The customer supplies handling cells to machine builders, who place them beside lathes and presses or bolt the arm into their own machines. They want a compact six-axis industrial arm on a stand that notices people approaching, since most sites have no room for a fence. Expect about 200 a year for six years.

The arm carries 5 kg at a reach of 927 mm to the wrist centre and repeats within ±0.05 mm. Every axis must reach 160°/s, and the waist must turn through at least 300°. People must be detected from every side, in line with ISO 10218-1. If the controls fail, the waist, shoulder and elbow must still be stopped mechanically; parts damaged in that may be replaced.

The tool face is ISO 9409-1-31.5-4-M5, with a 12 mm bundle of lines passing through its middle. The tool gets 24 V at 0.5 A and air at 5 bar. No supply line may hang outside the links. The customer's cabinet holds six 200 V servo drives, the 24 V supply and the stop circuit.

Builders' machines take the arm on four M12 screws on a 240 mm square. Fixtures use M8 slot hardware at 40 mm pitch, on a work surface 700 to 900 mm high. The stand, with its floor fixings, must fit in 1.1 by 1.35 m and leave 100 mm underneath for a pallet truck. The arm may weigh 60 kg, everything together 190 kg.

It works two shifts in coolant mist and fine chips, at 5 to 40 °C. Routine wear parts must be changeable with the arm on its stand.

Works cost should stay under €18,000 without the cabinet. We are a machining and sheet-metal shop; other work is bought in. We have no gear-cutting machines and no heat treatment, and two fitters will build four arms a week.

# The design

**What 5 kg at full stretch asks**

I assume that the load's centre lies up to 150 mm beyond the tool face. Estimated link masses are 10 kg for the lower arm, 5 for the elbow housing, 6 for the forearm and 2 for the wrist. Stretched out level, the shoulder holds 9.81 × (5×1.12 + 2×0.90 + 6×0.70 + 5×0.44 + 10×0.22) = 157 N m. The elbow holds about 61 N m by the same sum.

Repeatability is the harder demand. At 967 mm from the shoulder, 0.05 mm is 11 arcseconds. A planetary gearhead with one arcminute of play would lose 0.28 mm there, so all six axes get strain wave reducers.

**Reaching out and folding up**

The reach is 50 mm from waist to shoulder, 420 mm of lower arm, and √(125² + 440²) = 457 mm from elbow to wrist centre. The 125 mm is an offset of the forearm above the elbow axis. A forearm in line with the elbow would fold back further. But it is 106 mm deep, and folding down it would soon run into the lower arm. With the offset it folds to 85° below level and lies in front of the arm. The price is a tall elbow housing, which limits backward travel to 135°; 5° more and it meets the lower arm's crotch.

**Motors beside the joints**

A 400 W motor on the shoulder's own axis would reach 82 + 22 + 120 = 224 mm from the arm's middle. Laid across the turret and joined by a toothed belt, it stays under a cover that ends at 129 mm. The belt also adds a ratio of 48:30.

| Axis | Motor | Belt × reducer | Rated torque | Speed |
|---|---|---|---|---|
| Waist | 400 W | 1.6 × 80 | 113 N m | 280°/s |
| Shoulder | 400 W | 1.6 × 120 | 170 N m | 185°/s |
| Elbow | 200 W | 1.5 × 100 | 67 N m | 240°/s |
| Roll | 100 W | 2 × 50 | 22 N m | 360°/s |
| Bend | 100 W | 1.5 × 80 | 24 N m | 300°/s |
| Twist | 100 W | 1 × 50, bevels 1.5 | 11 N m | 480°/s |

Shoulder: 1.27 × 1.6 × 120 × 0.7 = 170.7 N m, against 157. The elbow has 67 against 61. Bend and roll need 49 N × 0.24 m = 12 N m for the load. The waist only accelerates: about 14 kg m² at full stretch and 304 N m of peak torque bring it to speed in roughly 0.23 s, the drive's own inertia left out.

**Forks, with cables through the far side**

Shoulder and elbow turn between two cheeks. The reducer carries and locates the link on one side, and a thin-section bearing on a hollow journal steadies it on the other. A single-sided joint would save a cheek, but all tilting would fall on the reducer, and the cables would share its bore, 36 mm at the shoulder. The shoulder journal offers 68 mm. It floats 0.5 mm along its bearing, so the two sides never fight along the axis.

**A wrist that stays hollow**

A twist motor behind the tool face would block the lines. It sits in the forearm instead, and drives through a belt, a pinion on the bend axis and a bevel pair. A 17 mm stainless tube runs through the wrist and leaves 15 mm clear. Shims set the bevels' backlash; 0.08 mm at 18 mm radius, divided by 50, is 18 arcseconds at the tool.

**Castings, covers and the cost aim**

The six links are A356 sand castings, delivered heat treated, with walls from about 5 mm and 1.2° of draft. Milling the lower arm from solid would start from a block of 216 × 156 × 557 mm, or 51 kg. Die-casting tools would not pay at 200 a year. Motor windows, bearing seats and reducer seats are machined.

Covers are moulded ABS, 2.5 mm thick and coloured right through. Seven cover moulds are a lot for 1,200 sets, so one forearm cover serves both sides. Motor plates, brackets and guards are laser-cut steel, bent where needed; holes close to a bend are drilled afterwards. Reducer pulleys are turned aluminium with milled grooves, because we cut no gears. Waist and shoulder share one pulley, and three motor sizes cover six axes.

Motors, reducers, belts, bevels, bearings and scanners are bought. Only the waist reducer is a stock unit. The others are stock gear sets in housings of our sizes, which the supplier must confirm, above all the flat one at the bend axis.

**When the controls fail**

A mild steel tongue stops the waist. It bears 4.0 kN unharmed, against the drive's 304 / 0.108 = 2.8 kN, and bends in a full-speed crash. At shoulder and elbow a stiff steel tongue crushes acetal buffers. The bend axis has a pin in a groove. Roll and twist have no mechanical stop: roll travels more than a full circle, so a simple fixed tongue cannot serve it.

**Seeing people from every side**

Two 270° scanners sit on opposite sides of the base, looking outward. Each one's blind sector faces the base and is covered by the other. Scanners on the stand's corners would stay behind when a builder bolts the arm into his own machine, unless he takes them along. Steel guards and roofs protect them.

**Cables and air**

One harness rises through the waist, both journals and the roll axis. It is loose across each joint and clipped on both sides. The 4 mm air hose runs separately, so it can be changed alone. Power and signals enter through connectors of two sizes, 42 and 24 poles, which cannot be swapped. A board in the base distributes 24 V and backs up the encoders.

**A stand that takes fixtures**

Aluminium profiles of 40 mm module give M8 slots across the whole deck. A welded frame would need its top machined and slotted over 1,200 mm. Steel gussets join deck and posts: four M8 in each rail end hold 4 × 1.8 = 7.2 kN by friction, against 1.1 kN at a corner. A 25 mm adapter plate carries the arm's four M12 and three locating pins. Eight M8 hold it to the deck, on average 140 mm out: 8 × 1.8 × 0.14 = 2.0 kN m by friction, against 1.6 kN m in a waist crash. Four would hold only 1.0 kN m.

**Assembly and service**

The stand is built first. The arm grows upward from the base on the bench: waist drive and turret, then lower arm, elbow and forearm, each followed by the motor that turns it, then the wrist and its two motors, the scanners and the harness. Axes are zeroed with gauge pins and keys before the covers close. Four eye bolts in the foot lift the folded arm on to its stand. Belts lie behind covers; the waist belt comes out through the base's hatches.

**Check against the brief**

- Reach: met, 927 mm. Load: not shown; on the estimated link masses, shoulder and elbow hold 5 kg with under a tenth to spare. The links must be weighed, and the motors' heat under closed covers worked out, before release.
- Repeatability: to be tested.
- Speed: the gearing allows 185°/s at the slowest axis, against 160; whether the loaded shoulder gets there must be read from its motor's torque curve, at 5,120 rpm. Waist travel: met, 340° against 300°.
- Detection: missed while the arm works low. The full circle is covered by layout only while the arm stays above the scan plane and the fixtures below it; ISO 10218-1 compliance is to be tested. The scan plane lies about 0.91 to 0.94 m above the floor, and the arm crosses it when working low on the deck. There it hides people behind it, so both scanners must move to opposite corners of the stand, below the deck, and go along into a builder's machine. Where they fit within 1.1 by 1.35 m has to be worked out.
- Mechanical stops: fitted on all three axes; to be tested. A waist crash of up to 15 kN puts 1.6 kN m on the adapter plate, whose eight M8 hold 2.0 kN m by friction; its position must still be checked afterwards.
- Tool face: met, four M5 on a 31.5 mm circle in a 40 mm spigot. Lines through it: the 15 mm bore takes the 12 mm bundle; how that bends at ±120° is to be tested. Tool supply of 24 V, 0.5 A and 5 bar air: provided. Supply lines inside the links: met as far as the forearm, missed beyond it, as the tool's cable starts at a socket underneath and the air line crosses the open gap behind the wrist. The cable must come out beside the air outlet instead, without a plug in the narrow gap, and a flexible sleeve must take both lines across; how it follows ±120° is to be tested, and may cost bend travel.
- Cabinet: six 200 V motors and 24 V brakes suit it; whether its drives read our encoders is to be asked of the customer.
- Mounting square and slots: met, M12 at 240 mm and M8 slots at 40 mm. Work surface: met, 800 mm.
- Floor space: met as drawn, 984 by 1,206 mm over anchors and feet; to be checked again with scanners on two corners. Pallet truck: met, 120 mm under the rails, entering from the long side.
- Mass: estimated at 53 kg for the arm and 153 kg in all; to be weighed.
- Mist, chips and temperature: covers have gaskets and joints have seals, though the waist has only a skirt over its sealed reducer; to be tested. The covers' foam is still EPDM, which swells in oily coolant, and must give way to an oil-resistant foam as soft; the ABS must be tried in the customer's coolant.
- Service on the stand: belts and hose are reachable, but the roll belt needs the forearm's cable ends drawn back first, and the waist belt needs trying. The waist motor comes out downward, so changing it means lifting the arm off.
- Harness life over two shifts: to be tested. The waist has the least margin in twist. Reducer life: to be worked out with the supplier from the customer's cycle.
- Cost: not yet costed against the €18,000; quotes are needed before release. Sand castings, shared parts and the profile stand serve it; the moulds and special reducer housings work against it.
- Build rate: not shown. Four a week leave half a fitter-week for each arm with its stand; to be timed on the first ones.

**To be done next**

The model that follows has none of this yet:

1. Find the scanners' new places and try them with the arm low; this holds up release.
2. Try the enclosed tool lines on a first wrist; this holds up the series, not a trial arm.
3. Choose an oil-resistant foam for the covers, and try it and the ABS in the customer's coolant; this too holds up the series only.

design.py (build123d, millimetres) builds the pieces and their assembly, and ends with product, the parts list, where each made piece names the folder of its shop programs. Its other words: bodies: what moves as one, the first standing still; joins: how the copies of a body hold; joints: a tree, each at 0 in the pose drawn; couples: gears, screws, belts and cables; order: each copy with the way it comes from, and how far; show: about six seconds of the product at work; carries: the load of its use; yearly: how many are made in a year; spec: the ratings, loads, sizes and flows of such a product; drives: what moves each axis; tools: tool points with their payload; harnesses: wires and cables with their ends, holds and runs, cut to length. Part 1 of 5:

FILE: design.py
"""Six-axis arm with approach scanners, 5 kg at 927 mm, on a stand of aluminium profiles.

Each link is built in its own frame: x forward, y across, z up. The belts of J2, J3 and J5 run on the -y side, cables and J6's belt on the +y side.
An outline is a counter-clockwise list of circles (u, v, radius) joined by tangents; a negative radius is hollow.
"""
import math
from bisect import bisect
from collections import namedtuple
from contextlib import contextmanager
from functools import cache
from itertools import accumulate

from build123d import *


# ---------------------------------------------------------------- axes and pose
SHOULDER_X, SHOULDER_Z = 50, 385
LOWER_ARM, ELBOW_OFFSET, FOREARM, FLANGE_X = 420, 125, 440, 90
POSE = {"J1": 21.5, "J2": 29, "J3": 10, "J4": 0, "J5": 51, "J6": 0}
RANGE = {"J1": (-170, 170), "J2": (-80, 135), "J3": (-135, 85), "J4": (-190, 190), "J5": (-120, 120), "J6": (-360, 360)}  # from arm upright, forearm level
# J3 has all the travel that its offset of 125 leaves, less what its stops need: 5 degrees further back the tall elbow meets the lower arm's crotch, 5 further forward the forearm meets the shoulder.

# ---------------------------------------------------------------- common sizes
DRAFT, WALL, RIM, BLEND, LEAD_IN = 1.2, 5, 8.5, 5, 0.5  # castings
RUN_GAP = 1.5  # between a cheek and the link that turns in it
PILOT, SLIP, PRESS, GLUE_GAP = 2, 0.04, 0.02, 0.05  # depth of a centring recess; play off a spigot; grip on a bought pin or ring; play of a bonded tube
SLIDE, FLOAT, SKIM = 0.03, 0.5, 2  # play of a bearing ring that is pushed home by hand; its room along the axis; stock on a cored face that is machined
DOWEL_LENGTH, DOWEL_PLAY = {3: 6, 4: 8, 5: 12, 6: 14}, 0.03  # a clocking pin's round half is pressed in; its diamond half slides, and bears only along the circle, so it never fights the spigot
Seal = namedtuple("Seal", "free fitted")
RUBBER, FOAM, THICK_FOAM = Seal(1, 0.8), Seal(2, 1.3), Seal(3, 2)  # the foam is soft closed-cell EPDM: 40 kPa as fitted, or 0.09 N on each mm of a cover's rim
COVER_SCREW_D, COVER_SCREW_L, COVER_SCREW_HEAD, COVER_THREAD = 4, 4, (6, 2), 5  # its shoulder seats on the casting, so a cover bears only the foam's push
COVER_WALL, COVER_DRAFT, COVER_FLOOR, COVER_HOLE, NOTCH_R = 2.5, 5, COVER_SCREW_L - FOAM.fitted, 4.8, 3.5
COVER_ROOT, GATE_PAD = 1.2, (0.2, 5, 2.5)  # the radius inside a cover where a screw's boss meets the wall; the pad at its back that keeps the gate off the seal
PITCH, FINE = {3: 0.5, 4: 0.7, 5: 0.8, 6: 1, 8: 1.25, 10: 0.75, 12: 1.75}, (10,)
TAP_DRILL = {3: 2.5, 4: 3.3, 5: 4.2, 6: 5, 8: 6.8, 10: 9.25, 12: 10.2}
CLEAR = {3: 3.4, 4: 4.5, 5: 5.5, 6: 6.6, 8: 9, 12: 13.5}
CAP_HEAD = {3: (5.5, 2.5), 4: (7, 3), 5: (8.5, 4), 8: (13, 6), 12: (18, 10)}  # ISO 4762: head, key
BUTTON_HEAD = {3: (5.7, 1.65, 2), 4: (7.6, 2.2, 2.5), 5: (9.5, 2.75, 3), 6: (10.5, 3.3, 4), 8: (14, 4.4, 5)}  # ISO 7380: head, height, key
SUNK_HEAD = 2.24  # ISO 10642, in diameters
SCREW_LENGTHS = (6, 8, 10, 12, 14, 16, 20, 22, 25, 30, 35, 40, 45)

# ---------------------------------------------------------------- stand
CELL = 40  # module of the profiles
STAND_W, STAND_D, STAND_H, STAND_FRONT, FRAME_Z = 800, 1200, 800, -830, 120
SLOT_W, SLOT_LIP, SLOT_DEEP, PROFILE_WALL = 8.2, 4.5, 12.2, 2.5  # slot 8
POST_R, CAP_T = 35, 4
PEG_D, PEG_L, PEG_RIB_D, PEG_RIB_W = 6.6, 10, 7.2, 0.8  # the ribs are crushed in the post's ports
PANEL_T, PANEL_SUNK, PANEL_GAP, PANEL_EDGE, FIN_T, FIN_H = 2, 3, 1, 16, 6, 26
FOOT_PLATE, FOOT_PLATE_T, FOOT_IN, FOOT_D, FOOT_H = 155, 12, 28, 62, 150
BRACKET_T, BRACKET_W, BRACKET_LEG = 5, 36, 76
# A corner of the deck bears up to 1.1 kN. At 20 N m each M8 holds 1.8 kN by friction: 7 kN in a rail's end, 11 kN in a post.
GUSSET_RAIL, GUSSET_POST = (60, 100, 140, 180), (0, 60, 120)  # screws from the corner along each rail, and down each face of the post
ANCHOR_OUT, ANCHOR_H, ANCHOR_SCREWS = 92, 302, (165, 205, 245, 285)
SLOT_NUTS, SLOT_NUT_END = {"Slot nut": (1, 0), "Slot bar 40": (4, 40), "Slot bar 60": (3, 60)}, 11  # threads and their pitch: a row of screws shares one bar
ANCHOR_SLOT, ANCHOR_SLOT_OUT = (28, 20), 60
HANDLE_X, HANDLE_L, HANDLE_H, HANDLE_D, HANDLE_T, HANDLE_SCREWS = 232, 120, 52, 10, 5, 150
ADAPTER, ADAPTER_T, ADAPTER_SUNK = 300, 25, 11
ADAPTER_SCREWS = [(x, s * y) for x, y in ((-110, 95), (-70, 130), (50, 130), (90, 95)) for s in (-1, 1)]  # over four slots of the deck; by friction they hold 2.0 kN m, against 1.6 in a waist crash

# ---------------------------------------------------------------- base
FOOT_X, FOOT_Y, FOOT_T, FOOT_SEAT = 138, 145, 20, 18
FOOT_POCKET, FOOT_POCKET_H = (-78, 78, 84, 136), 12
FOOT_BOLTS, FOOT_WASHER = [(x, y) for x in (-120, 120) for y in (-120, 120)], (24, 13, 2.5)
FOOT_PINS, FOOT_PIN_D, FOOT_PIN_L, FOOT_PIN_IN = {(140, -128): 0, (140, 128): 0, (-110, 141): 90}, 6, 20, 11  # with the way that each datum face looks
LIFT_EYES, LIFT_EYE_SEAT = [(x, y) for x in (-90, 90) for y in (-122, 122)], 22  # for DIN 580 M8 eye bolts, 36 across; the arm is slung folded, J2 at -30 and J3 at 70
NECK_FRONT, NECK_REAR, NECK_Y, NECK_FACE, NECK_CORNER, NECK_WALL, NECK_TOP = 164, -150, 80, 60, 122, 7, 160
DRUM_R, DECK_Z = 136, 186
DRUM = [(0, 128), (70, 128), (132, 150), (139, 155), (139, 161), (DRUM_R, 165), (DRUM_R, DECK_Z), (0, DECK_Z)]
DRUM_ROOM = [(0, 135), (68, 135), (126, 155), (130, 160), (130, 175), (126, 179), (84, 179), (76, 172), (0, 172)]
HATCH_W, HATCH_H, HATCH_Z, HATCH_T, HATCH_RIM = 116, 156, 80, 3, 11
HATCH_SCREWS = [(u, v) for u in (-52, 52) for v in (-71, 71)]
BOTTOM_X0, BOTTOM_X1, BOTTOM_Y, BOTTOM_SUNK, BOTTOM_RIM, SILL = -138, 152, 68, 5.5, 12, 16
BOTTOM_T = 4
BOTTOM_SCREWS = [(x, y) for x in (-105, 5, 115) for y in (-62, 62)]
RIB_X0, RIB_X1, RIB_Y, RIB_W = 72, 122, 41, 14  # the ribs that carry the waist motor
RIB_SEAT, RIB_THREAD = 28, 13
JACK_U, JACK_W, JACK_Z, JACK_L = 39, 14, 15, 25  # the motor's plate has two ears, whose M4 screws bear on the ribs' ends and tension the belt
EARTH_X, EARTH_Y, EARTH_Z, EARTH_BOSS_T, EARTH_EDGE = -132, 38, (73, 89, 105), 13, 8  # a boss inside the rear hatch, for the screens, the turret's bond and the protective earth
SCAN_Z, SCAN_OUT, SCAN_W, SCAN_H, SCAN_SILL, SCAN_T, SCAN_R = 29, 143, 100, 103, 55, 3, 18
GUARD_T = 2
SCANNER, SCANNER_OUT = 80, 97
SCANNER_SCREWS, SCANNER_THREAD = [(x, SCANNER_OUT) for x in (-30, 30)], 8  # from below
BRACKET_SCREWS, ROOF_SCREWS = [(-40, 61), (40, 61)], [(-30, 84), (30, 84)]  # across, and above the bracket's underside
GLAND_Z = 30

# ---------------------------------------------------------------- turret
BARREL_R, TURRET_GAP, TURRET_FLOOR, TURRET_SEAT = 78, 70, 82, 103
SKIRT_Z, HUB_Z, HUB_TOP = 188, 209, 221
SKIRT = [(0, SKIRT_Z), (DRUM_R, SKIRT_Z), (DRUM_R, 220), (103, 234), (50, 274), (0, 274)]
SKIRT_VAULT, BROW = [(58, HUB_Z), (127, HUB_Z), (126, 216), (100, 227.5), (58, 259)], [(0, 220), (98, 220), (98, 230), (48, 266), (0, 266)]  # its shoulder is cored from below, and in front from within
TURRET_CROWN = [(112, 273, -48), (SHOULDER_X, SHOULDER_Z, BARREL_R), (-40, 300, 50)]
TURRET_SILL = [(-74, 239, 10), (-4, 176, -60), (52.5, 242, 10)]  # the covers' lower edge follows the skirt
TURRET_SIDE = [*TURRET_CROWN, *TURRET_SILL]
TURRET_BAY = [*TURRET_CROWN, (-75, 246, 10), (52, 246, 10)]
TURRET_BODY = [*TURRET_CROWN, (-72, 214, 10), (52, 214, 10)]
TURRET_SCREWS = [(55.5, 239), (67.5, 303), (121.5, 372), (60, 456.5), (-44, 374), (-77, 236)]
SADDLE_X, SADDLE_Z, SADDLE_SLOPE, SADDLE_FRONT = -12, 311, 13, 74  # its front edge is chamfered
SADDLE_L, SADDLE_W, SADDLE_T, SADDLE_RIM = 136, 126, 2, 12
SADDLE_SCREWS, SADDLE_STUDS = [(-42, -57), (-62, 0), (-42, 57)], [(61, v) for v in (-44, 0, 44)]  # the lid's slots slide under the front screws, so it comes off with the arm in place
SKIRT_POCKET = (-70, 50, 237)  # from x, to x, up to z
TURRET_WINDOW = [(-52, 260, 12), (34, 260, 12), (34, 279, 12), (-52, 298, 12)]  # a hand reaches the waist's tube and output screws through it
TURRET_WALL, TURRET_CLIP, TURRET_EARTH = 8, (20, 324), [(-46, 328), (46, 316)]

# ---------------------------------------------------------------- lower arm
ARM_GAP, ARM_FLOOR, ARM_SEAT = 74, 86, 108
ARM_SIDE = [(18, 182, 22), (240, 310, -200), (0, LOWER_ARM, 59), (-24, 200, 40)]
ARM_ROWS = [(20, -64, 54, 65), (75, -62, 48, 68), (120, -60, 44, 68), (148, -62, 44, 70), (176, -68, 44, 88), (205, -68, 45, 100), (270, -67, 45, 101), (350, -56, 35, 101)]  # z, back, front, half width
CROTCH = [(-105, 250, 32), (-58, 270, 47), (-30, 290, 43), (33, 296, -7), (85, 318, 32), (85, 480, 32), (-105, 480, 32)]  # it falls away behind its lip, to take the elbow when the arm reaches back
SCOOP_X, SCOOP = 47, [(153, 2, 22), (160, 5.5, 32), (180, 8.8, 47), (205, 10.5, 58), (240, 12, 66), (290, 15, 72), (345, 17, 73)]  # its elliptic sections: z, depth, half width
ARM_SCREWS = [(35.5, 198), (35.5, 300), (52.5, 406), (-38.5, 458.5), (-55.5, 376), (-57.5, 287), (-59, 198)]
ARM_WINDOW, ARM_CLIPS, ARM_EARTH = (-12, 196, 44), [(-4, 242), (-4, 340)], [(-44, 240), (20, 246)]

# ---------------------------------------------------------------- elbow housing
ELBOW_REAR, ELBOW_FRONT, ELBOW_CHIN, ELBOW_BOSS_R = -54, 43, -68, 59
ELBOW_END = [(38, 18, 18), (38, 160, 18), (0, 160, 20), (-38, 160, 18), (-38, 18, 18), (0, 18, 20)]
ELBOW_ROWS = [(-74, -26, 41, 66), (-48, -43, 52, 69), (-20, -52, 59, 70), (20, -52, 61, 70), (48, -52, 52, 69), (70, -51, 30, 66), (92, -48, 8, 61), (114, -40, -10, 52)]  # z, back, front, half width
ELBOW_SCREWS = [(-51, 92), (-47.5, 169.5), (47.5, 169.5), (51, 80), (47.5, 8.5), (-12, 3.5)]
ELBOW_WINDOWS = [(-32, 20, 20), (26, 68, 18)]  # the first lies far from the journal, so the harness crosses the whole housing; the second takes the motor's leads
ROLL_SWEEP_D, ROLL_SWEEP_DEEP = 142, 6  # the front face is milled on into the cast belly, where the forearm's corners pass
ELBOW_CLIP, ELBOW_EARTH = (-26, 50), [(-36, 66), (18, 17)]

# ---------------------------------------------------------------- forearm
FORE_GAP, FORE_BOSS, FORE_FLOOR, FORE_SEAT, FORE_Z, FORE_R = 47.5, 39.5, 52, 57, 53, 47
FORE_TIP = [(FOREARM, 0, FORE_R), (469, -26, 12), (FOREARM, 0, FORE_R), (469, 26, 12), (FOREARM, 0, FORE_R)]
FORE_TAIL = [(135, 28, 25), (135, -28, 25)]
FORE_SIDE = [(330, -13, 40), *FORE_TIP, (330, 13, 40), *FORE_TAIL]
FORE_CHEEK = [(280, -40, 10), (330, -12.5, 40), *FORE_TIP, (330, 12.5, 40), (280, 40, 10)]
FORE_POINT = [(334, -37, 16), (392, 0, 14), (334, 37, 16)]
FORE_ARROW = [*FORE_POINT, *FORE_TAIL]
FORE_NECK = [(45.5, 55, 53, 20), (95, 56, 53, 14), (145, 55, 51, 12)]  # x, half width, half height, corner
FORE_SCREWS = [(114.5, 0)] + [(x, s * z) for x, z in ((200, 48.5), (302, 48.5), (402, 44.5), (475, 32)) for s in (-1, 1)]  # the last two holes run through the cheek
CROTCH_X, CROTCH_R = 358, 24  # it sweeps round into both cheeks
FORE_CROTCH = [(CROTCH_X - 32, 96, 34), (CROTCH_X - 24, 32, -24), (CROTCH_X - 24, -32, -24), (CROTCH_X - 32, -96, 34), (FOREARM + 50, -96, 34), (FOREARM + 50, 96, 34)]
PORT_HOLE, PORT_WALL = 12.3, 6  # for the air outlet behind the wrist
LID_X0, LID_X1, LID_Y, LID_Z, LID_RIM, LID_SEAL = 104, 336, 55, 52, 20, 10.5
LID_ROOF = [(104, 8), (207, 30), (336, 33)]
LID_SCREWS = [(x, y) for x in (LID_X0 + 28, LID_X1 - 6) for y in (6 - LID_Y, LID_Y - 6)]
VENT_D, VENTS = 3, [(273 + 5 * k, 8 if k % 2 else 17) for k in range(7)]
MEMBRANE_L, MEMBRANE_W, MEMBRANE_T = 40, 17, 0.3  # behind the vents
FORE_CLIP, FORE_POST_Z, FORE_EARTH = 263, -36, (321, 0)
OUTLET_AT, OUTLET_SEAT, OUTLET_WALL = (326, -20, -52), 17, 7  # the tool socket looks down, clear of the wrist

# ---------------------------------------------------------------- wrist
WRIST_R, WRIST_Y, WRIST_NOSE, WRIST_BACK = 46, 38, 59, -24
WRIST = [(0, -38), (WRIST_R - 1, -38), (WRIST_R, -11), (28, -9), (28, 9), (37, 11), (38, 29), (WRIST_R - 0.5, 30), (WRIST_R - 0.5, 38), (0, 38)]  # radius, y
NOSE, LOBE_L = [(0, 0), (26, 0), (33, 31), (WRIST_R - 0.5, 41), (WRIST_R, WRIST_NOSE), (0, WRIST_NOSE)], 47  # radius, x
GEAR_ROOM_D, GEAR_ROOM_BACK, PINION_BORE = 42, 6, 34
RING_H, RING_STEP, TOOL_D, TOOL_T = 8, 2, 64, 5.5  # the heads of both bolt circles stand proud
TOOL_COLLAR, TOOL_PILOT, TOOL_SHOULDER = 61, 2.5, 1  # the collar centres the flange on the reducer, the shoulder stops the tube
ISO_SPIGOT, ISO_RECESS, ISO_DEEP, ISO_PCD, ISO_M, ISO_PIN = 40, 20, 6, 31.5, 5, 5  # ISO 9409-1-31.5-4-M5

# ---------------------------------------------------------------- covers: height, edge radius
ARM_COVER = {-1: (22, 7), 1: (16, 7)}  # belt side, cable side
ELBOW_COVER, LID_COVER = (47, 12), (33, 4)
ELBOW_ROOF = [(-2, 30), (128, ELBOW_COVER[0]), (180, 41)]  # its back falls away, so that it swings into the lower arm's fork
# Crowned covers: at each height, how far the flank has drawn in, and how far the turret cover's sill or the point of the forearm's arrow has.
TURRET_COVER = {-1: [(0, 0, 0), (4, 0.5, 0.4), (8, 2.8, 0.8), (13, 7.5, 1.6), (18, 14, 3.5), (22, 25, 8), (24, 35, 14), (25, 44, 22)],
                1: [(0, 0, 0), (4, 0.5, 0.4), (7.5, 3, 1), (10.5, 8, 2.5), (13, 16, 5.5), (14.5, 27, 11), (15.4, 36, 16), (16, 44, 22)]}
FORE_COVER = [(0, 0, 0), (5, 0.5, 1), (10, 1.1, 4), (13, 1.7, 8), (14.5, 2.2, 13), (17.5, 3.8, 19), (20.5, 7.5, 25), (22, 12, 31)]
CHEEK_COVER = [(0, 0, 0), (3, 0.4, 0.4), (6.5, 2.8, 2.8), (10.5, 7, 7), (12.8, 11.5, 11.5), (13.5, 16, 16)]
WELL_R = 3.3  # the turret covers' screws sit in round wells

# ---------------------------------------------------------------- drives, all
Reducer = namedtuple("Reducer", "name ratio grams od ft pcd n m body depth outz tail bore shaft outd opcd on om ind ipcd im flats", defaults=((),))
# J1 is a stock unit. The others are gear sets of stock frame sizes, which their supplier builds into housings of these sizes with input bearings and seals
REDUCERS = {  # flange: od, ft, pcd, n, m; output: outz, outd, opcd, on, om; input end: tail, ind, ipcd, im
    "J1": Reducer("hollow unit 32, 118 N m", 80, (3060, 900, 400), 147, 11, 132, 12, 5, 115, 32.5, 25, 39.5, 36, 44, 97, 72, 12, 5, 54, 45, 4),
    "J2": Reducer("high-torque rear-flange unit 32, 178 N m", 120, (2900, 900, 400), 138, 11, 125, 12, 5, 113, 4, 53.5, 11, 36, 44, 97, 68, 16, 5, 54, 45, 4),
    "J3": Reducer("rear-flange unit 25, 67 N m", 100, (1350, 420, 200), 107, 9, 96, 12, 4, 86, 4, 44.5, 10, 29, 35, 76, 50, 16, 4, 42, 35.5, 3, (15, -135)),  # its flats leave metal round the cover's two top screws
    "J4": Reducer("rear-flange hollow unit 20, 25 N m", 50, (930, 260, 120), 93, 8, 83, 12, 3, 74, 4, 40.5, 10, 21, 26, 54, 44, 8, 4, 34, 27.5, 3),
    "J5": Reducer("flat unit 20, 24 N m", 80, (520, 200, 32), 82, 5, 75, 8, 3, 67, 2, 23, 8, 10, 14, 48, 26, 10, 4, 24, 18, 3),
    "J6": Reducer("flat hollow unit 17, 11 N m", 50, (330, 130, 50), 80, 5, 72, 8, 3, 62, 12, 14, 41, 18, 22, 55, 48, 8, 3, 22, 0, 0)}
OUTPUT_PROUD, FLANGE_FLAT = 3, 3.5
OUTPUT_DOWELS = {"J1": (6, 72), "J2": (6, 82), "J3": (5, 63), "J4": (4, 44), "J5": (3, 40), "J6": (3, 48)}  # diameter, circle
Motor = namedtuple("Motor", "watts torque amps frame pilot pcd m flange shaft shaft_l stator brake encoder plate grams")
MOTORS = {400: Motor(400, 1.27, 2.6, 60, 50, 70, 5, 7, 14, 30, 66, 30, 24, 5, (850, 300, 400, 100)),
          200: Motor(200, 0.64, 1.5, 60, 50, 70, 5, 7, 14, 30, 48, 30, 24, 5, (600, 210, 400, 100)),
          100: Motor(100, 0.32, 0.9, 40, 30, 46, 4, 5, 8, 24, 48, 24, 20, 4, (280, 80, 170, 50))}
Belt = namedtuple("Belt", "pitch width back land groove depth tip face flange hub")
HTD5, HTD3 = Belt(5, 9, 1.17, 0.57, 3.12, 2.16, 0.48, 11, 1.5, 8), Belt(3, 6, 0.8, 0.38, 1.82, 1.28, 0.3, 8, 1, 7)
GROOVE_FLANK = 7  # HTD 5M and 3M pulley grooves: a round bottom, flanks at this angle, and a radius at each tip
BELT_TAKE_UP, MOTOR_ROOM = 1.5, 2
ENCODER_RELIEF_D, ENCODER_ROOM = 42, 1.5  # the elbow's cored front wall is milled clear of the roll motor's end
Stage = namedtuple("Stage", "watts belt small large teeth toward lift turn slots slack", defaults=(BELT_TAKE_UP,))
STAGES = {  # teeth of both pulleys and the belt; way to the motor; the reducer's flange over the motor's face; the motor's turn; its plate's slots, and how far they let it in
    "J1": Stage(400, HTD5, 30, 48, 75, 0, 58.5, 0, [(u, v) for u in (-8, 24) for v in (-RIB_Y, RIB_Y)]),  # its pulley stands under the drum's dome, where the belt lifts over it
    "J2": Stage(400, HTD5, 30, 48, 96, 229.5, 11, 0, [(41, -20), (41, 14), (-16, 38)]),
    "J3": Stage(200, HTD5, 24, 36, 116, 269.5, 9, 270, [(-12, 41), (12, 41), (-41, 0)]),
    "J4": Stage(100, HTD3, 24, 48, 88, 270, 0, 180, [(-28, 0), (28, 0)]),
    "J5": Stage(100, HTD3, 24, 36, 130, 180, 1, 90, [(0, -28), (0, 28)]),
    "J6": Stage(100, HTD3, 24, 24, 165, 180, 1, 270, [(0, -28), (0, 28)], 6.5)}  # both pulleys have flanges: passing one takes 4.7
Support = namedtuple("Support", "d od b grams grip flange pcd bore")  # a bearing, the grip of its seat, which lasts to 70 C, and its journal
SUPPORTS = {"J2": Support(80, 100, 10, 150, 0.05, 108, 96, 68), "J3": Support(60, 78, 10, 100, 0.04, 84, 74, 50), "J5": Support(50, 65, 7, 50, -SLIDE, 54, 42, 17)}
JOURNAL_T, JOURNAL_STEP, HUB_WALL = 5, 4, 16.5
CHEEK = {"J2": TURRET_FLOOR - TURRET_GAP, "J3": ARM_FLOOR - ARM_GAP, "J5": FORE_FLOOR - FORE_BOSS}
OUTPUT_WALL = {"J2": 10, "J3": 8, "J4": 6.5, "J5": 7}
ROLL_END, ROLL_FLANGE, ROLL_FLANGE_T, ROLL_PCD, ROLL_BORE, ROLL_SEAL = 69, 86, 6.5, 74, 53, (60, 80, 8)
BEVEL_M, BEVEL_PINION, BEVEL_WHEEL, BEVEL_FACE, BEVEL_PLAY, BEVEL_HUB_END, BEVEL_SCREW = 1, 24, 36, 6, 0.04, 26, 22.5  # the play comes off the teeth of each gear
BEVEL_SHIM = (14, 8, 0.5)  # DIN 988, behind the pinion: its thickness is chosen to set the backlash
PINION_BEARING, CARTRIDGE_IN, CARTRIDGE_OUT, CARTRIDGE_LIP, RETAINER_T = (8, 19, 6), 25, 48, 2, 2
PINION_SHAFT, PINION_HUB, WHEEL_HUB = (15, 66), (15, 8), (30, 22)  # from and to; diameter and bore
TUBES = {"J1": (30, 2, 88), "J4": (19, 1, 64), "J6": (17, 1, 110)}  # cable tubes: diameter, wall, length
DRAWN_TUBE_GAP = 0.15  # the waist's tube is bonded as drawn, so its seat takes the largest that EN 754-7 allows
ROLL_TUBE_COLLAR = (22, 1.5)  # the roll tube is turned; its collar seats in the roll shaft and holds it square inside the wave generator
BUSHES = {"J1": (26, 30, 22, 8), "J2": (ARM_WINDOW[2], 48, 39, 8), "J3": (ELBOW_WINDOWS[0][2], 23, 17, 8), "J4": (17, 19, 15.6, 6)}  # round the edges that the harness turns on: hole, rim, bore, length
TRIM_T = 1.5  # lines the turret's window
TUBE_SEAL, TUBE_LEAD_IN, TUBE_GRIP = (17, 23, 3), (0.4, 1), 0.04

# ---------------------------------------------------------------- end stops and zero references, all
# The cabinet's limits brake each axis first. Should they fail, a stop takes a run at full speed with 5 kg at full reach; what yields in it is then changed.
# Waist: the steel tongue bears 4 kN unharmed (the drive gives 2.8), and bends 35 degrees at 15 kN or less, since its root lies deep under the turret's lug.
# Shoulder and elbow: a stiff tongue, keyed through the cheek, upsets the nose of an acetal buffer, which flows at 100 MPa and has room to swell.
# Links, load and spinning drive come to rest within 7 degrees at the shoulder and 4.4 at the elbow.
Stop = namedtuple("Stop", "r angle tongue high foot t screws m key")  # where it stands; tongue, foot and key, radial by tangential
STOPS = {"J1": Stop(108, 180, (32, 10), 37, (-19.5, 19.5, -32, 32, 6.5), 10, [(u, v) for u in (-11, 11) for v in (-23, 23)], 6, None),
         "J2": Stop(63, 160, (11, 18), 23, (-8.5, 10, -27, 27, 3.2), 6, [(1, -21), (1, 21)], 5, (13, 26, 3.2)),
         "J3": Stop(47.5, 90, (6.5, 16), 25, (-5, 8, -25, 25, 3.2), 6, [(2, -19), (2, 19)], 5, (8, 22, 3.2))}
STOP_PLAY, STOP_SUNK, STOP_ROOT, STOP_THREAD, STOP_PAD, STOP_LUG_R = 0.05, 14, 3, 11.5, 41, 86
WAIST_BUFFER = (30, 12, 3)  # a polyurethane pad on each side of the tongue
Buffer = namedtuple("Buffer", "groove foot nose length t")  # its round foot sits in a keyhole at the groove's end
BUFFERS, BUFFER_SLANT, BUFFER_GRIP, BUFFER_SUNK = {"J2": Buffer(14, 16, 11, 27, 10), "J3": Buffer(9, 11, 7, 18, 12)}, 19, 0.08, 0.5
GROOVE_DEEP = {joint: buffer.t + BUFFER_SUNK for joint, buffer in BUFFERS.items()}
OVERRUN = {"J1": 0.5, "J2": 0.3, "J3": 0.3, "J5": 1.5}  # degrees from the end of the range to the first touch
BEND_STOP_R, BEND_STOP_PIN, BEND_STOP_L, BEND_GROOVE = 38, 5, 16, 4
# An axis is at its zero when a gauge pin passes the cheek into the next link (J2, J3, and J5 bent 90), or a gauge key enters both halves of a keyway (J1, J4).
# J4's turn is the one at which the harness lies straight. For J6 a gauge block on the flange's spigot and pin hole is pinned to the wrist's nose.
ZERO_PIN, ZERO_DEEP, ZERO_KEY, ZERO_KEY_DEEP = 5, 5, 6, 3
ZERO_HOLES = {"J2": (64, 312, 0), "J3": (47, 290, 0), "J5": (BEND_STOP_R, 130, 90)}  # radius, angle on the cheek, angle of the axis
ZERO_PLUG = (6.1, 7, 6.8, 4)  # stem and head, by diameter and length: it seals the cheek's hole once the axis is zeroed

# ---------------------------------------------------------------- electrics, all
BOARD_X, BOARD_L, BOARD_W, BOARD_T, BOARD_POST = -80, 72, 96, 1.6, 10
BOARD_SCREWS = [(u, v) for u in (-31, 31) for v in (-43, 43)]
Socket = namedtuple("Socket", "size length insert screws columns v grams")  # two sizes of heavy connector, so that neither cable fits the other's socket
SOCKETS = {"Socket": Socket("10B", 93, 57, 83, 7, 44, (110, 60)), "Signal": Socket("6B", 80, 44, 70, 4, -13, (95, 45))}
SOCKET_W, SOCKET_H, INSERT_W, SOCKET_SCREWS_W, SOCKET_ROWS = 43, 28, 34, 32, 6
SOCKET_FLANGE, INSERT_BACK, AIR_AT, BULKHEAD_BACK = 5, 10, (35, -50), 13
TOOL_SOCKET_M, TOOL_SOCKET_BACK, TOOL_SOCKET_FRONT = 10, 6, 12
CELL_D, CELL_L, CELL_SCREW, CELL_POST = 14.5, 50, (-10, -40), 15  # both cells come out with the connector plate
CLIP_T, CLIP_W, CLIP_REACH, HOSE_D, HOSE_REACH = 1.2, 10, 14, 4, 8
BASE_LOOP, BASE_CLIP_H, BASE_BUNDLE, WAIST_BUNDLE = 44, 37, 11, 10  # the harness turns up on to the waist's axis between two clips, whose screws face the rear hatch
HOLDER_W, HOLDER_T, HOLDER_FEET, HOLDER_TIE = 14, 3, [(-14, -12), (-14, 14)], (-16, 52)
EARTH_WASHER, EARTH_LUG, EARTH_THREAD = (8, 4.3, 0.8), 0.8, 7.5


# ================================================================ outlines and bodies
UP, DOWN = (Align.CENTER, Align.CENTER, Align.MIN), (Align.CENTER, Align.CENTER, Align.MAX)
FLIP = Rot(180, 0, 0)


def tan(degrees):
    return math.tan(math.radians(degrees))


def polar(r, degrees):
    return r * math.cos(math.radians(degrees)), r * math.sin(math.radians(degrees))


def ring(pcd, count, start=0):
    return [polar(pcd / 2, start + 360 * k / count) for k in range(count)]


def facing(origin, way, x=(1, 0, 0)):
    """A place whose z looks along way."""
    return Location(Plane(origin, x, way))


def side(s, y, x=0, z=0):
    """A place on the belt side (s = -1) or the cable side (s = 1) of a link, looking outward."""
    return facing((x, s * y, z), (0, s, 0))


def end(s, x, y=0, z=0):
    """A place that looks forward (s = 1) or back (s = -1), with its y up."""
    return facing((x, y, z), (s, 0, 0), (0, s, 0))


def spread(at, points, z=0):
    return [at * Pos(u, v, z) for u, v in points]


def oblong(u0, u1, v0, v1, r):
    return [(u1 - r, v0 + r, r), (u1 - r, v1 - r, r), (u0 + r, v1 - r, r), (u0 + r, v0 + r, r)]


def centred(w, h, r):
    return oblong(-w / 2, w / 2, -h / 2, h / 2, r)


def outline(circles, inset=0.0, least=1.0):
    """The face inside an outline whose sides are moved in by inset; corners keep a radius of least."""
    normals = []
    for (u0, v0, r0), (u1, v1, r1) in zip(circles, circles[1:] + circles[:1]):
        normals.append(math.degrees(math.atan2(v1 - v0, u1 - u0) - math.acos((r0 - r1) / math.hypot(u1 - u0, v1 - v0))))
    arcs = []
    for k, (u, v, r) in enumerate(circles):
        start = normals[k - 1]
        sweep = (normals[k] - start) % 360 - 360 * (r < 0)
        centre, radius = Vector(u, v), r - inset
        if r > 0 and radius < least:
            centre, radius = centre - Vector(polar((least - radius) / math.cos(math.radians(sweep / 2)), start + sweep / 2)), least
        arcs.append([centre + Vector(polar(radius, start + sweep * f)) for f in (0, 0.5, 1)])
    edges = []
    for arc, following in zip(arcs, arcs[1:] + arcs[:1]):
        edges += [Edge.make_three_point_arc(*arc), Edge.make_line(arc[2], following[0])]
    return Face(Wire(edges))


def disc(d):
    return Face(Wire.make_circle(d / 2))


def tapered(circles, levels, at=Location()):
    """A body through an outline at levels (height, inset) or (height, inset, least corner radius)."""
    return Solid.make_loft([at * Pos(0, 0, h) * outline(circles, *inset).outer_wire() for h, *inset in levels], ruled=True)


def slab(circles, half, edge=0.0, inset=0.0):
    """An outline in x and z, drawn to y = +-half with draft from the parting at y = 0; edge rounds both ends."""
    solid = tapered(circles, [(-half, inset), (0, inset - half * tan(DRAFT)), (half, inset)], side(-1, 0))
    return solid.fillet(edge, [e for e in solid.edges() if abs(abs(e.center().Y) - half) < 1e-4]) if edge else solid


def turned(profile, at=Location(), rounds=()):
    """A profile (radius, height) revolved about the z of at; rounds: (corner, radius)."""
    with BuildPart() as part:
        with BuildSketch(Plane.XZ) as sketch:
            Polygon(*profile, align=None)
            for k, r in rounds:
                fillet(sketch.vertices().sort_by_distance((*profile[k], 0))[0], r)
        revolve(axis=Axis.Z)
    return at * part.part.solid()


def barrel(r, half, x=0, z=0):
    """A round boss across the link, with draft."""
    return turned([(0, -half), (r, -half), (r + half * tan(DRAFT), 0), (r, half), (0, half)], side(1, 0, x, z))


def block(x0, x1, y0, y1, z0, z1):
    return Solid.make_box(x1 - x0, y1 - y0, z1 - z0, Plane((x0, y0, z0)))


def rod(at, d, z0, z1):
    return at * Pos(0, 0, z0) * Solid.make_cylinder(d / 2, z1 - z0)


def hollow_edges(shape, sign=1):
    """The sharp inside corners of a body, or with sign -1 those that it leaves as a room."""
    sides = {}
    for face in shape.faces():
        for edge in face.edges():
            sides.setdefault(edge, []).append((face.normal_at(edge @ 0.5), edge % 0.5))
    return [edge for edge, both in sides.items() if len(both) == 2 and sign * both[0][0].cross(both[1][0]).dot(both[0][1]) < -0.25]


def section(z, back, front, half, fullness):
    """A full, rounded section at height z, leaning in from the parting by the draft."""
    x, depth, lean, edges = (back + front) / 2, (front - back) / 2, half * tan(DRAFT + 0.5), []
    turns = [k * math.pi / 400 for k in range(401)]
    rise = [abs(math.sin(t)) ** (2 / fullness) if 0 < k < 400 else 0 for k, t in enumerate(turns)]
    for y in (half, -half):
        fine = [Vector(x + (depth - lean * r) * math.copysign(abs(math.cos(t)) ** (2 / fullness), math.cos(t)), y * r, z) for t, r in zip(turns, rise)]
        run = [0, *accumulate((b - a).length for a, b in zip(fine, fine[1:]))]
        spots = [(bisect(run, s := run[-1] * k / 20) - 1, s) for k in range(1, 20)]
        points = [fine[0], *(fine[i] + (fine[i + 1] - fine[i]) * ((s - run[i]) / (run[i + 1] - run[i])) for i, s in spots), fine[-1]]
        ways = [Vector(-lean, way * y, 0).normalized() * (run[-1] / 20) for way in (1, -1)]
        edges.append(Edge.make_spline(points, ways, parameters=list(range(21)), scale=False))
    return Wire(edges)


def eased(rows, at):
    """The row whose first value is at, and its slopes, on curves that pass through the rows and never overshoot them."""
    rates = [[(v - u) / (b[0] - a[0]) for u, v in zip(a, b)] for a, b in zip(rows, rows[1:])]
    slopes = [rates[0], *([2 * p * q / (p + q) if p * q > 0 else 0 for p, q in zip(a, b)] for a, b in zip(rates, rates[1:])), rates[-1]]
    k = min(bisect([r[0] for r in rows], at), len(rows) - 1) - 1
    h = rows[k + 1][0] - rows[k][0]
    t = (at - rows[k][0]) / h
    row = [(1 + 2 * t) * (1 - t) ** 2 * a + t * (1 - t) ** 2 * h * p + t * t * (3 - 2 * t) * b + t * t * (t - 1) * h * q for a, b, p, q in zip(rows[k], rows[k + 1], slopes[k], slopes[k + 1])]
    return row, [p + (q - p) * t for p, q in zip(slopes[k], slopes[k + 1])]


def flowing(rows, fullness, wall=0.0, count=18):
    """A smooth body along z through rows (z, back, front, half width); with wall, the room inside it."""
    sections = []
    for i in range(count):
        z = rows[0][0] + wall + (rows[-1][0] - rows[0][0] - 2 * wall) * i / (count - 1)
        row, slopes = eased(rows, z)
        thick = [wall * math.hypot(1, slope) for slope in slopes]
        sections.append(section(z, row[1] + thick[1], row[2] - thick[2], row[3] - thick[3], fullness))
    return Solid.make_loft(sections)


# ================================================================ machined features
Cut = namedtuple("Cut", "kind at size depth")  # goes in from the place at; size is a diameter, or a face for "face", "pocket" and "tooth"


def holes(kind, places, size, depth):
    """kind: drill, ream, tap (blind), thread (tapped through), bore (milled), spot (faced with a flat drill), seat (fine bored, with a lead-in)."""
    if kind == "thread":
        kind, depth = "tap", depth + 2.5 * PITCH[size]
    return [Cut(kind, at, size, depth) for at in places]


def drilled_depth(cut):
    """Where the full diameter of the drill ends."""
    return cut.depth + (2 * PITCH[cut.size] if cut.kind == "tap" else 1)


@cache
def hole_shape(kind, size, depth):
    r = size / 2
    if kind in ("tap", "ream"):
        core, deep = (TAP_DRILL[size] if kind == "tap" else round(size - 0.2, 1)) / 2, drilled_depth(Cut(kind, None, size, depth))
        return turned([(0, 0), (0, -deep - core * tan(20)), (core, -deep), (core, -depth), (r, -depth), (r, 0)])
    if kind == "seat":
        return turned([(0, 0), (0, -depth), (r, -depth), (r, -LEAD_IN), (r + LEAD_IN, 0)])
    if kind == "sink":
        return turned([(0, 0), (0, -depth - 1), (CLEAR[size] / 2, -depth - 1), (CLEAR[size] / 2, (CLEAR[size] - SUNK_HEAD * size) / 2), (SUNK_HEAD * r, 0)])
    if kind == "drill":
        return turned([(0, 0), (0, -depth - 1 - r * tan(20)), (r, -depth - 1), (r, 0)])
    return rod(Location(), size, -depth, 0)


def machine(cuts):
    """Takes the cuts out of the part that is being built."""
    for cut in cuts:
        if cut.kind == "pocket":
            add(cut.at * Solid.extrude(cut.size, (0, 0, -cut.depth)), mode=Mode.SUBTRACT)
    if teeth := [cut.at * Solid.extrude(cut.size, (0, 0, -cut.depth)) for cut in cuts if cut.kind == "tooth"]:
        add(teeth, mode=Mode.SUBTRACT)
    for kinds in (("bore", "spot"), ("seat",), ("drill", "sink"), ("ream", "tap")):
        if tools := [cut.at * hole_shape(cut.kind, cut.size, cut.depth) for cut in cuts if cut.kind in kinds]:
            add(tools, mode=Mode.SUBTRACT)


# ================================================================ where the drives sit in their links
def pitch_radius(belt, teeth):
    return teeth * belt.pitch / (2 * math.pi)


def centres(stage):
    """The distance between the pulleys at which the belt is taut."""
    small, large = pitch_radius(stage.belt, stage.small), pitch_radius(stage.belt, stage.large)
    free = stage.teeth * stage.belt.pitch - math.pi * (small + large)
    return (free + math.sqrt(free ** 2 - 8 * (large - small) ** 2)) / 4


FLOOR = {"J1": Pos(0, 0, DECK_Z - STAGES["J1"].lift), "J2": side(-1, TURRET_FLOOR, SHOULDER_X, SHOULDER_Z), "J3": side(-1, ARM_FLOOR, 0, LOWER_ARM),
         "J4": end(-1, ELBOW_REAR, 0, ELBOW_OFFSET), "J5": side(-1, FORE_FLOOR, FOREARM), "J6": side(1, FORE_FLOOR, FOREARM)}  # on the driven axis, level with the motor's face


def motor_place(joint):
    return FLOOR[joint] * Pos(*polar(centres(STAGES[joint]), STAGES[joint].toward))


def output_depth(joint):
    """How far the reducer's output face lies behind the floor."""
    return REDUCERS[joint].outz - STAGES[joint].lift


def flange_turn(r):
    """A flat lies midway between two screws."""
    return r.flats[0] if r.flats else 0


def flange_holes(r):
    return ring(r.pcd, r.n, flange_turn(r) + 180 / r.n)


def flange_plan(r, room=0.0):
    with BuildSketch() as plan:
        Circle(r.od / 2 + room)
        if r.flats:
            with Locations(*(Rot(0, 0, angle) * Pos(r.od / 2 + room, 0) for angle in r.flats)):
                Rectangle(2 * FLANGE_FLAT, r.od, mode=Mode.SUBTRACT)
            fillet(plan.vertices(), 8.5)
    return plan.face()


def output_holes(r):
    return ring(r.opcd, r.on, 180 / r.on)


def flange_dowel(joint):
    r = REDUCERS[joint]
    return r.m, [polar(r.pcd / 2, flange_turn(r) + (90 if joint == "J6" else 180))]


def output_dowels(joint):
    d, pcd = OUTPUT_DOWELS[joint]
    return d, [(-pcd / 2, 0)]


def dowel_holes(at, d, points):
    return holes("ream", spread(at, points), d + DOWEL_PLAY, DOWEL_LENGTH[d] / 2 + 0.5)


def dowel_seats(at, d, points):
    """Blind, so that the pin is shut in once the joint is bolted."""
    return holes("ream", spread(at, points), d - PRESS, DOWEL_LENGTH[d] / 2)


def stop_place(joint, at):
    """Its x points away from the axis."""
    return at * Rot(0, 0, STOPS[joint].angle) * Pos(STOPS[joint].r, 0)


def stop_tongue(joint):
    """A keyed tongue's flanks stand square to the buffers."""
    stop = STOPS[joint]
    (u, v), slant = (size / 2 for size in stop.tongue), tan(BUFFER_SLANT) * bool(stop.key)
    flank = [(-u, u * slant - v), (u, -u * slant - v)]
    return polygon(flank + mirrored(flank), [(k, 1) for k in range(4)])


def stop_groove(joint, r, angle, beyond=0):
    """The ends and the middle of the arc that a stop at this angle on the cheek runs through on the link."""
    low, high = RANGE[joint]
    return [polar(r, angle - a) for a in (high + OVERRUN[joint] + beyond, (low + high) / 2, low - OVERRUN[joint] - beyond)]


def buffer_places(joint):
    """The feet of both buffers on the link; each one's x runs along its nose to the tongue."""
    stop = STOPS[joint]
    return [Rot(0, 0, stop.angle - limit + s * OVERRUN[joint]) * Pos(stop.r, s * stop.tongue[1] / 2) * Rot(0, 0, s * (BUFFER_SLANT - 90)) * Pos(-BUFFERS[joint].length, 0) for s, limit in zip((1, -1), RANGE[joint])]


def buffer_cuts(joint, at):
    """The groove that the tongue runs in, and the keyhole at each of its ends."""
    stop, buffer = STOPS[joint], BUFFERS[joint]
    beyond = math.degrees((stop.tongue[1] / 2 + buffer.length - buffer.foot / 4) / stop.r)
    return [Cut("pocket", at, arc_slot(stop_groove(joint, stop.r, stop.angle, beyond), buffer.groove), GROOVE_DEEP[joint]), *holes("bore", [at * foot for foot in buffer_places(joint)], buffer.foot, GROOVE_DEEP[joint])]


def arc_slot(points, width):
    with BuildSketch() as slot:
        SlotArc(Edge.make_three_point_arc(*points), width)
    return slot.face()


def zero_hole(joint, at, cheek=False):
    r, angle, pose = ZERO_HOLES[joint]
    return Cut("ream", at * Pos(*polar(r, angle if cheek else angle - pose)), ZERO_PIN, CHEEK[joint] + 1 if cheek else ZERO_DEEP)


def zero_keyway(at, u0, u1, depth):
    return Cut("pocket", at, outline(oblong(u0, u1, -ZERO_KEY / 2, ZERO_KEY / 2, 2.2)), depth)


def motor_cuts(joint, wall):
    """The window for a motor and the threads for its plate."""
    stage = STAGES[joint]
    motor = MOTORS[stage.watts]
    half, (u, v) = motor.frame / 2 + MOTOR_ROOM, polar(BELT_TAKE_UP - stage.slack, stage.toward)
    window = oblong(min(u, 0) - half, max(u, 0) + half, min(v, 0) - half, max(v, 0) + half, 6.5)
    return [Cut("pocket", motor_place(joint), outline(window), wall), *holes("thread", spread(motor_place(joint), stage.slots), motor.m, wall)]


def reducer_cuts(joint, at, wall):
    r, (d, pins) = REDUCERS[joint], flange_dowel(joint)
    return [Cut("seat", at, r.body, wall), *holes("thread", spread(at, flange_holes(r)), r.m, wall), *dowel_holes(at, d, mirrored(pins))]


def output_cuts(joint, at, wall):
    """The centring recess, screw holes and pin hole for a reducer's output face, which lies at at."""
    r = REDUCERS[joint]
    return [Cut("seat", at * Pos(0, 0, PILOT), r.outd, PILOT), *holes("drill", spread(at, output_holes(r)), CLEAR[r.om], wall), *dowel_seats(at, *output_dowels(joint))]


def bay_cuts(circles, screws, seat, floor, bay=None):
    """On both sides of a fork: the cover's seat with its threads, and the bay under it."""
    cuts = []
    for s in (-1, 1):
        turn = FLIP if s > 0 else Location()
        cuts += [Cut("face", side(s, seat), turn * outline(circles), 0), Cut("pocket", side(s, seat), turn * outline(bay or circles, RIM, 8.5), seat - floor)]
        cuts += holes("tap", [side(s, seat, x, z) for x, z in screws], 3, 6.5)
    return cuts


def journal_place(joint):
    """Where the journal's flange lies, opposite the reducer."""
    x, y, z = FLOOR[joint].position
    return side(1, -y, x, z)


def journal_cuts(joint, wall):
    """The journal's seat and threads, the window and threads for the stop, and the zero hole."""
    s, stop, at = SUPPORTS[joint], STOPS[joint], journal_place(joint)
    return [Cut("seat", at, s.d + JOURNAL_STEP, wall), *holes("thread", spread(at, ring(s.pcd, 6)), 4, wall), zero_hole(joint, at, cheek=True),
            Cut("pocket", stop_place(joint, at), outline(centred(*stop.key), -STOP_PLAY), wall + 0.5), *holes("thread", spread(stop_place(joint, at), stop.screws), stop.m, wall)]


def hub_cuts(joint, half):
    """The end of a link that turns in a fork: the reducer's pocket on one side; on the other the bearing's seat, the stop groove, and through them the face for the output's screws."""
    r, s, wall = REDUCERS[joint], SUPPORTS[joint], OUTPUT_WALL[joint] + SKIM
    face = -FLOOR[joint].position.Y - output_depth(joint)
    return [Cut("bore", side(-1, half), r.body + 3, half - face - PILOT), *output_cuts(joint, side(-1, face), wall), Cut("bore", side(1, wall - face), r.opcd + CAP_HEAD[r.om][0] + 5, SKIM),
            Cut("seat", side(1, half), s.od - s.grip, s.b), Cut("bore", side(1, half - s.b), s.od - 5, HUB_WALL - s.b + 1),
            *buffer_cuts(joint, side(1, half)), zero_hole(joint, side(1, half))]


# ================================================================ cast links: an outer body, a cored room, and machined cuts
NECK = [(NECK_FRONT, -NECK_FACE), (NECK_FRONT, NECK_FACE), (NECK_CORNER, NECK_Y), (-NECK_CORNER, NECK_Y), (NECK_REAR, NECK_FACE), (NECK_REAR, -NECK_FACE), (-NECK_CORNER, -NECK_Y), (NECK_CORNER, -NECK_Y)]
HATCHES = {1: end(1, NECK_FRONT, 0, HATCH_Z), -1: end(-1, NECK_REAR, 0, HATCH_Z)}
HATCH, BOTTOM = centred(HATCH_W, HATCH_H, 4), oblong(BOTTOM_X0, BOTTOM_X1, -BOTTOM_Y, BOTTOM_Y, 24)
RIB_Z = FLOOR["J1"].position.Z + MOTORS[STAGES["J1"].watts].plate

SCAN_PLACES = [Rot(0, 0, turn) * Pos(0, NECK_Y, SCAN_Z) for turn in (0, 180)]  # x across the guard, y outward
SADDLE, SADDLE_LID = Pos(SADDLE_X, 0, SADDLE_Z) * Rot(0, SADDLE_SLOPE, 0), centred(SADDLE_L, SADDLE_W, 16)
LID = oblong(LID_X0, LID_X1, -LID_Y, LID_Y, 9)
PORT = end(1, CROTCH_X)
OUTLET = Pos(*OUTLET_AT) * FLIP
EARTHS = {  # a screw for each earth wire, which leaves along x; on a link, first the bond from the link before, then that to the next
    "base": [end(-1, EARTH_X, EARTH_Y, z) * Rot(0, 0, turn) for z, turn in zip(EARTH_Z, (-90, 0, 90))],
    "turret": [side(1, TURRET_FLOOR, *at) * Rot(0, 0, turn) for at, turn in zip(TURRET_EARTH, (-75, 90))],
    "lower arm": [side(1, ARM_FLOOR, *at) * Rot(0, 0, -90) for at in ARM_EARTH],
    "elbow": [end(-1, ELBOW_REAR, *at) * Rot(0, 0, turn) for at, turn in zip(ELBOW_EARTH, (90, 0))],
    "forearm": [Pos(*FORE_EARTH, LID_Z) * Rot(0, 0, 180)]}
ROLL_DOWEL = (4, [(ROLL_PCD / 2, 0)])
ROLL_X = ELBOW_REAR + output_depth("J4")  # where the roll shaft meets its reducer


def earth_holes(link, wall=0):
    return holes("thread" if wall else "tap", EARTHS[link], 4, wall or EARTH_THREAD)


def on_neck(at, points, out=0):
    """Places on the base's side wall, behind a scanner."""
    return [at * side(1, out, x, z) for x, z in points]


@cache
def base_body():
    with BuildPart() as body:
        with BuildSketch() as plan:
            Polygon(*NECK, align=None)
            fillet([v for v in plan.vertices() if abs(v.Y) > NECK_FACE + 1], 30)
        extrude(amount=NECK_TOP + 3)
        with BuildSketch(Plane.YZ):  # the neck's top falls to both sides, for draft
            Polygon((-FOOT_Y, 0), (FOOT_Y, 0), (FOOT_Y, NECK_TOP - 2), (0, NECK_TOP + 2), (-FOOT_Y, NECK_TOP - 2), align=None)
        extrude(amount=2 * NECK_FRONT, both=True, mode=Mode.INTERSECT)
        add(slab(oblong(-FOOT_X, FOOT_X, -FOOT_T, FOOT_T - 1, 5), FOOT_Y, 4))
        split(bisect_by=Plane.XY)
        fillet(hollow_edges(body.part), BLEND)
        add(turned(DRUM, rounds=[(2, 8), (3, 3), (4, 3), (5, 3)]))
    return body.part


@cache
def base_room():
    with BuildPart() as room:
        with BuildSketch(Plane.XY.offset(SILL)) as plan:
            Polygon(*[(x - math.copysign(12, x), y - math.copysign(2, y)) if abs(y) == NECK_FACE else (x - math.copysign(3, x), y - math.copysign(NECK_WALL, y)) for x, y in NECK], align=None)
            fillet(plan.vertices(), 12)
        extrude(amount=NECK_TOP - 4 - SILL)
        fillet(room.edges().group_by(Axis.Z)[-1], 3)
        add(turned(DRUM_ROOM, rounds=[(k, 3) for k in range(2, 7)]))
        for s in (-1, 1):
            add(block(RIB_X0, RIB_X1, s * RIB_Y - RIB_W / 2, s * RIB_Y + RIB_W / 2, RIB_Z - SKIM, DECK_Z), mode=Mode.SUBTRACT)
            add(block(RIB_X0, DRUM_R, s * RIB_Y - RIB_W / 2, s * RIB_Y + RIB_W / 2, NECK_TOP - 4, DECK_Z), mode=Mode.SUBTRACT)
            pocket = tapered(oblong(*FOOT_POCKET, 12), [(-8, 0), (FOOT_POCKET_H, 1)], Rot(0, 0, 90 - 90 * s))
            add(pocket.fillet(4, pocket.edges().group_by(Axis.Z)[-1]))
        stop = STOPS["J1"]
        half = stop.foot[3] + WALL + 2
        add(block(NECK_REAR, WALL - stop.r - stop.foot[0], -half, half, DECK_Z - STOP_PAD, DECK_Z), mode=Mode.SUBTRACT)  # the pad under the waist's stop
        add(block(EARTH_X - SKIM, EARTH_X + EARTH_BOSS_T, EARTH_Y - EARTH_EDGE, NECK_Y, EARTH_Z[0] - EARTH_EDGE, EARTH_Z[-1] + EARTH_EDGE), mode=Mode.SUBTRACT)
        for at in HATCHES.values():
            add(at * Pos(0, 0, 8) * Solid.extrude(outline(HATCH, HATCH_RIM, 8), (0, 0, -22)))
        add(Pos(0, 0, -8) * Solid.extrude(outline(BOTTOM, BOTTOM_RIM), (0, 0, SILL + 10)))
    return room.part


def base_cuts():
    deck, motor, slots = Pos(0, 0, DECK_Z), motor_place("J1").position.X, STAGES["J1"].slots
    stop, stop_at = STOPS["J1"], stop_place("J1", deck)
    cuts = [Cut("face", deck, disc(2 * DRUM_R), 0), *reducer_cuts("J1", deck, 14), zero_keyway(deck, -DRUM_R - 6, ZERO_KEY_DEEP - DRUM_R, ZERO_KEY)]
    cuts += [Cut("pocket", stop_at, outline(oblong(*stop.foot), -STOP_PLAY), STOP_SUNK + stop.t), *holes("tap", spread(stop_at, stop.screws, -STOP_SUNK - stop.t), stop.m, STOP_THREAD)]
    cuts += holes("drill", [end(-1, -DRUM_R, 0, DECK_Z - STOP_SUNK + 2)], 4, 10)  # drains the stop's well
    cuts += [Cut("face", FLIP, FLIP * base_body().faces().sort_by(Axis.Z)[0], 0), Cut("pocket", FLIP, outline(BOTTOM, -0.5), BOTTOM_SUNK)]
    cuts += holes("tap", spread(FLIP, BOTTOM_SCREWS, -BOTTOM_SUNK), 4, 7)
    cuts += holes("tap", spread(Pos(motor, 0, RIB_Z) * FLIP, slots), 5, RIB_THREAD)
    cuts += holes("spot", spread(Pos(motor, 0, RIB_Z - SKIM) * FLIP, slots), RIB_SEAT, SKIM)
    cuts += holes("drill", spread(FLIP, FOOT_BOLTS), CLEAR[12], FOOT_T) + holes("bore", spread(Pos(0, 0, FOOT_T + 1), FOOT_BOLTS), 26, FOOT_T + 1 - FOOT_SEAT)
    cuts += holes("thread", spread(FLIP, LIFT_EYES), 8, FOOT_T) + holes("bore", spread(Pos(0, 0, FOOT_T + 1), LIFT_EYES), LIFT_EYE_SEAT, FOOT_T + 1 - FOOT_SEAT)
    cuts += [Cut("pocket", Pos(*at) * Rot(0, 0, turn) * FLIP, outline(oblong(-FOOT_PIN_D / 2, 14, -9, 9, 6.5)), FOOT_T + 1) for at, turn in FOOT_PINS.items()]  # datum faces for the three pins
    cuts += [Cut("pocket", end(-1, EARTH_X - SKIM, EARTH_Y), outline(oblong(-EARTH_EDGE, 12, EARTH_Z[0] - 16, EARTH_Z[-1] + 16, 6.5)), SKIM), *earth_holes("base")]
    for at in HATCHES.values():
        cuts += [Cut("face", at, outline(oblong(-NECK_FACE, NECK_FACE, -HATCH_Z, NECK_TOP + 2 - HATCH_Z, 1)), 0), *holes("tap", spread(at, HATCH_SCREWS), 4, 8)]
    for at in SCAN_PLACES:
        cuts += holes("thread", on_neck(at, BRACKET_SCREWS + ROOF_SCREWS), 5, NECK_WALL) + holes("drill", on_neck(at, [(0, GLAND_Z)]), 12.5, NECK_WALL)
    return cuts


def make_base():
    with BuildPart() as base:
        add(base_body())
        add(base_room(), mode=Mode.SUBTRACT)
        machine(base_cuts())
    return base.part


@cache
def turret_body():
    with BuildPart() as body:
        add(turned(SKIRT, rounds=[(2, 14)]))
        add(slab(TURRET_BODY, TURRET_SEAT))
    return body.part


def turret_gap(grow=0.0, half=TURRET_GAP):
    """The room between the cheeks, down to the saddle."""
    front = SADDLE_FRONT - grow * tan(22.5)
    with BuildPart() as gap:
        with BuildSketch(Plane.XZ):
            Polygon((-110, -grow), (front, -grow), (front + 14, -grow - 14), (150, -grow - 14), (150, 190), (-110, 190), align=None)
        extrude(amount=half, both=True)
    return SADDLE * gap.part


@cache
def skirt_room():
    """Under the skirt, round the hub and the lug that meets the waist's stop."""
    inner, top = DRUM_R - WALL - 1, HUB_Z + 4
    short, reach = 180 - RANGE["J1"][1] - OVERRUN["J1"], STOPS["J1"].tongue[1] / 2 + WAIST_BUFFER[2]
    flank = [(r, r * tan(short) - reach / math.cos(math.radians(short))) for r in (DRUM_R, STOP_LUG_R)]  # it lands flat on the buffer
    brow = rod(Location(), 2 * (BROW[1][0] + WALL + 1), SKIRT_Z, SADDLE_Z) & block(0, DRUM_R, 4 - TURRET_FLOOR, TURRET_FLOOR - 4, SKIRT_Z, SADDLE_Z)
    with BuildPart() as room:
        add(turned(SKIRT_VAULT))
        for wall in (slab(TURRET_BODY, TURRET_SEAT + 0.5, inset=-0.5), brow):
            add(wall, mode=Mode.SUBTRACT)
        add(turned([(0, SKIRT_Z - 8), (inner, SKIRT_Z - 8), (inner - 1, top - 2), (58, top), (55, HUB_Z), (0, HUB_Z)], rounds=[(2, 6)]))
        for s in (-1, 1):
            pocket = block(*SKIRT_POCKET[:2], *sorted((s * TURRET_FLOOR, s * (TURRET_SEAT - WALL - 1))), SKIRT_Z, SKIRT_POCKET[2])
            add(pocket.fillet(4, pocket.edges()))
        with BuildSketch(Plane.XY.offset(DECK_Z - STOP_SUNK + STOPS["J1"].high - WAIST_BUFFER[1])):
            Polygon(*flank, *mirrored(flank), align=None)
        extrude(amount=HUB_TOP - SKIRT_Z, mode=Mode.SUBTRACT)
    return room.part


@cache
def turret_room():
    half = TURRET_FLOOR - TURRET_WALL
    with BuildPart() as room:
        add(slab(TURRET_BODY, half, 3, WALL))
        add(turned(BROW) & block(0, DRUM_R, 6 - half, half - 6, HUB_Z, SADDLE_Z))
        split(bisect_by=Plane.XY.offset(HUB_TOP))
        add(rod(Location(), REDUCERS["J1"].outd, HUB_Z, HUB_TOP + SKIM), mode=Mode.SUBTRACT)
        add(turret_gap(WALL, TURRET_FLOOR), mode=Mode.SUBTRACT)
        add(SADDLE * Pos(0, 0, 1) * Solid.extrude(outline(SADDLE_LID, SADDLE_RIM, 8), (0, 0, -WALL - 2)))
    return room.part


def clip_post(floor, x, z):
    """Where the post stands for a clip that leads the harness up a cheek."""
    return side(1, floor, x, z) * Rot(0, 0, 180) * Pos(CLIP_REACH, 0)


def turret_cuts():
    cheek, face = TURRET_FLOOR - TURRET_GAP, DECK_Z + REDUCERS["J1"].outz
    hub, skirt, wall = Pos(0, 0, face) * FLIP, Pos(0, 0, SKIRT_Z) * FLIP, HUB_TOP + SKIM - face
    cuts = bay_cuts(TURRET_SIDE, TURRET_SCREWS, TURRET_SEAT, TURRET_FLOOR, TURRET_BAY) + reducer_cuts("J2", FLOOR["J2"], cheek) + motor_cuts("J2", 9) + journal_cuts("J2", cheek)
    cuts += [Cut("face", skirt, disc(2 * DRUM_R), 0), zero_keyway(skirt, -DRUM_R - 6, ZERO_KEY_DEEP - DRUM_R, ZERO_KEY), *output_cuts("J1", hub, wall), Cut("seat", hub, TUBES["J1"][0] + DRAWN_TUBE_GAP, wall)]
    cuts += holes("spot", spread(Pos(0, 0, HUB_TOP + SKIM), output_holes(REDUCERS["J1"])), 11, SKIM)
    cuts += [Cut("pocket", side(1, TURRET_FLOOR), outline(mirrored(TURRET_WINDOW)), TURRET_WALL + 2), *earth_holes("turret")]
    return cuts + holes("tap", [clip_post(TURRET_FLOOR, *TURRET_CLIP)], 4, 7.5) + holes("thread", spread(SADDLE, SADDLE_SCREWS + SADDLE_STUDS), 3, WALL)


def make_turret():
    with BuildPart() as turret:
        add(turret_body())
        for room in (turret_gap(), skirt_room(), turret_room()):
            add(room, mode=Mode.SUBTRACT)
        machine(turret_cuts())
    return turret.part


@cache
def lower_arm_body():
    with BuildPart() as body:
        add(flowing(ARM_ROWS, 6))
        add(barrel(BARREL_R, TURRET_GAP - RUN_GAP))
        for s in (-1, 1):
            add(tapered(ARM_SIDE, [(s * 58, -(ARM_SEAT - 58) * tan(DRAFT)), (s * ARM_SEAT, 0)], side(-1, 0)))
        fillet([edge for edge in hollow_edges(body.part) if 2 * BARREL_R < edge.center().Z < LOWER_ARM / 2], BLEND + 1)
    return body.part
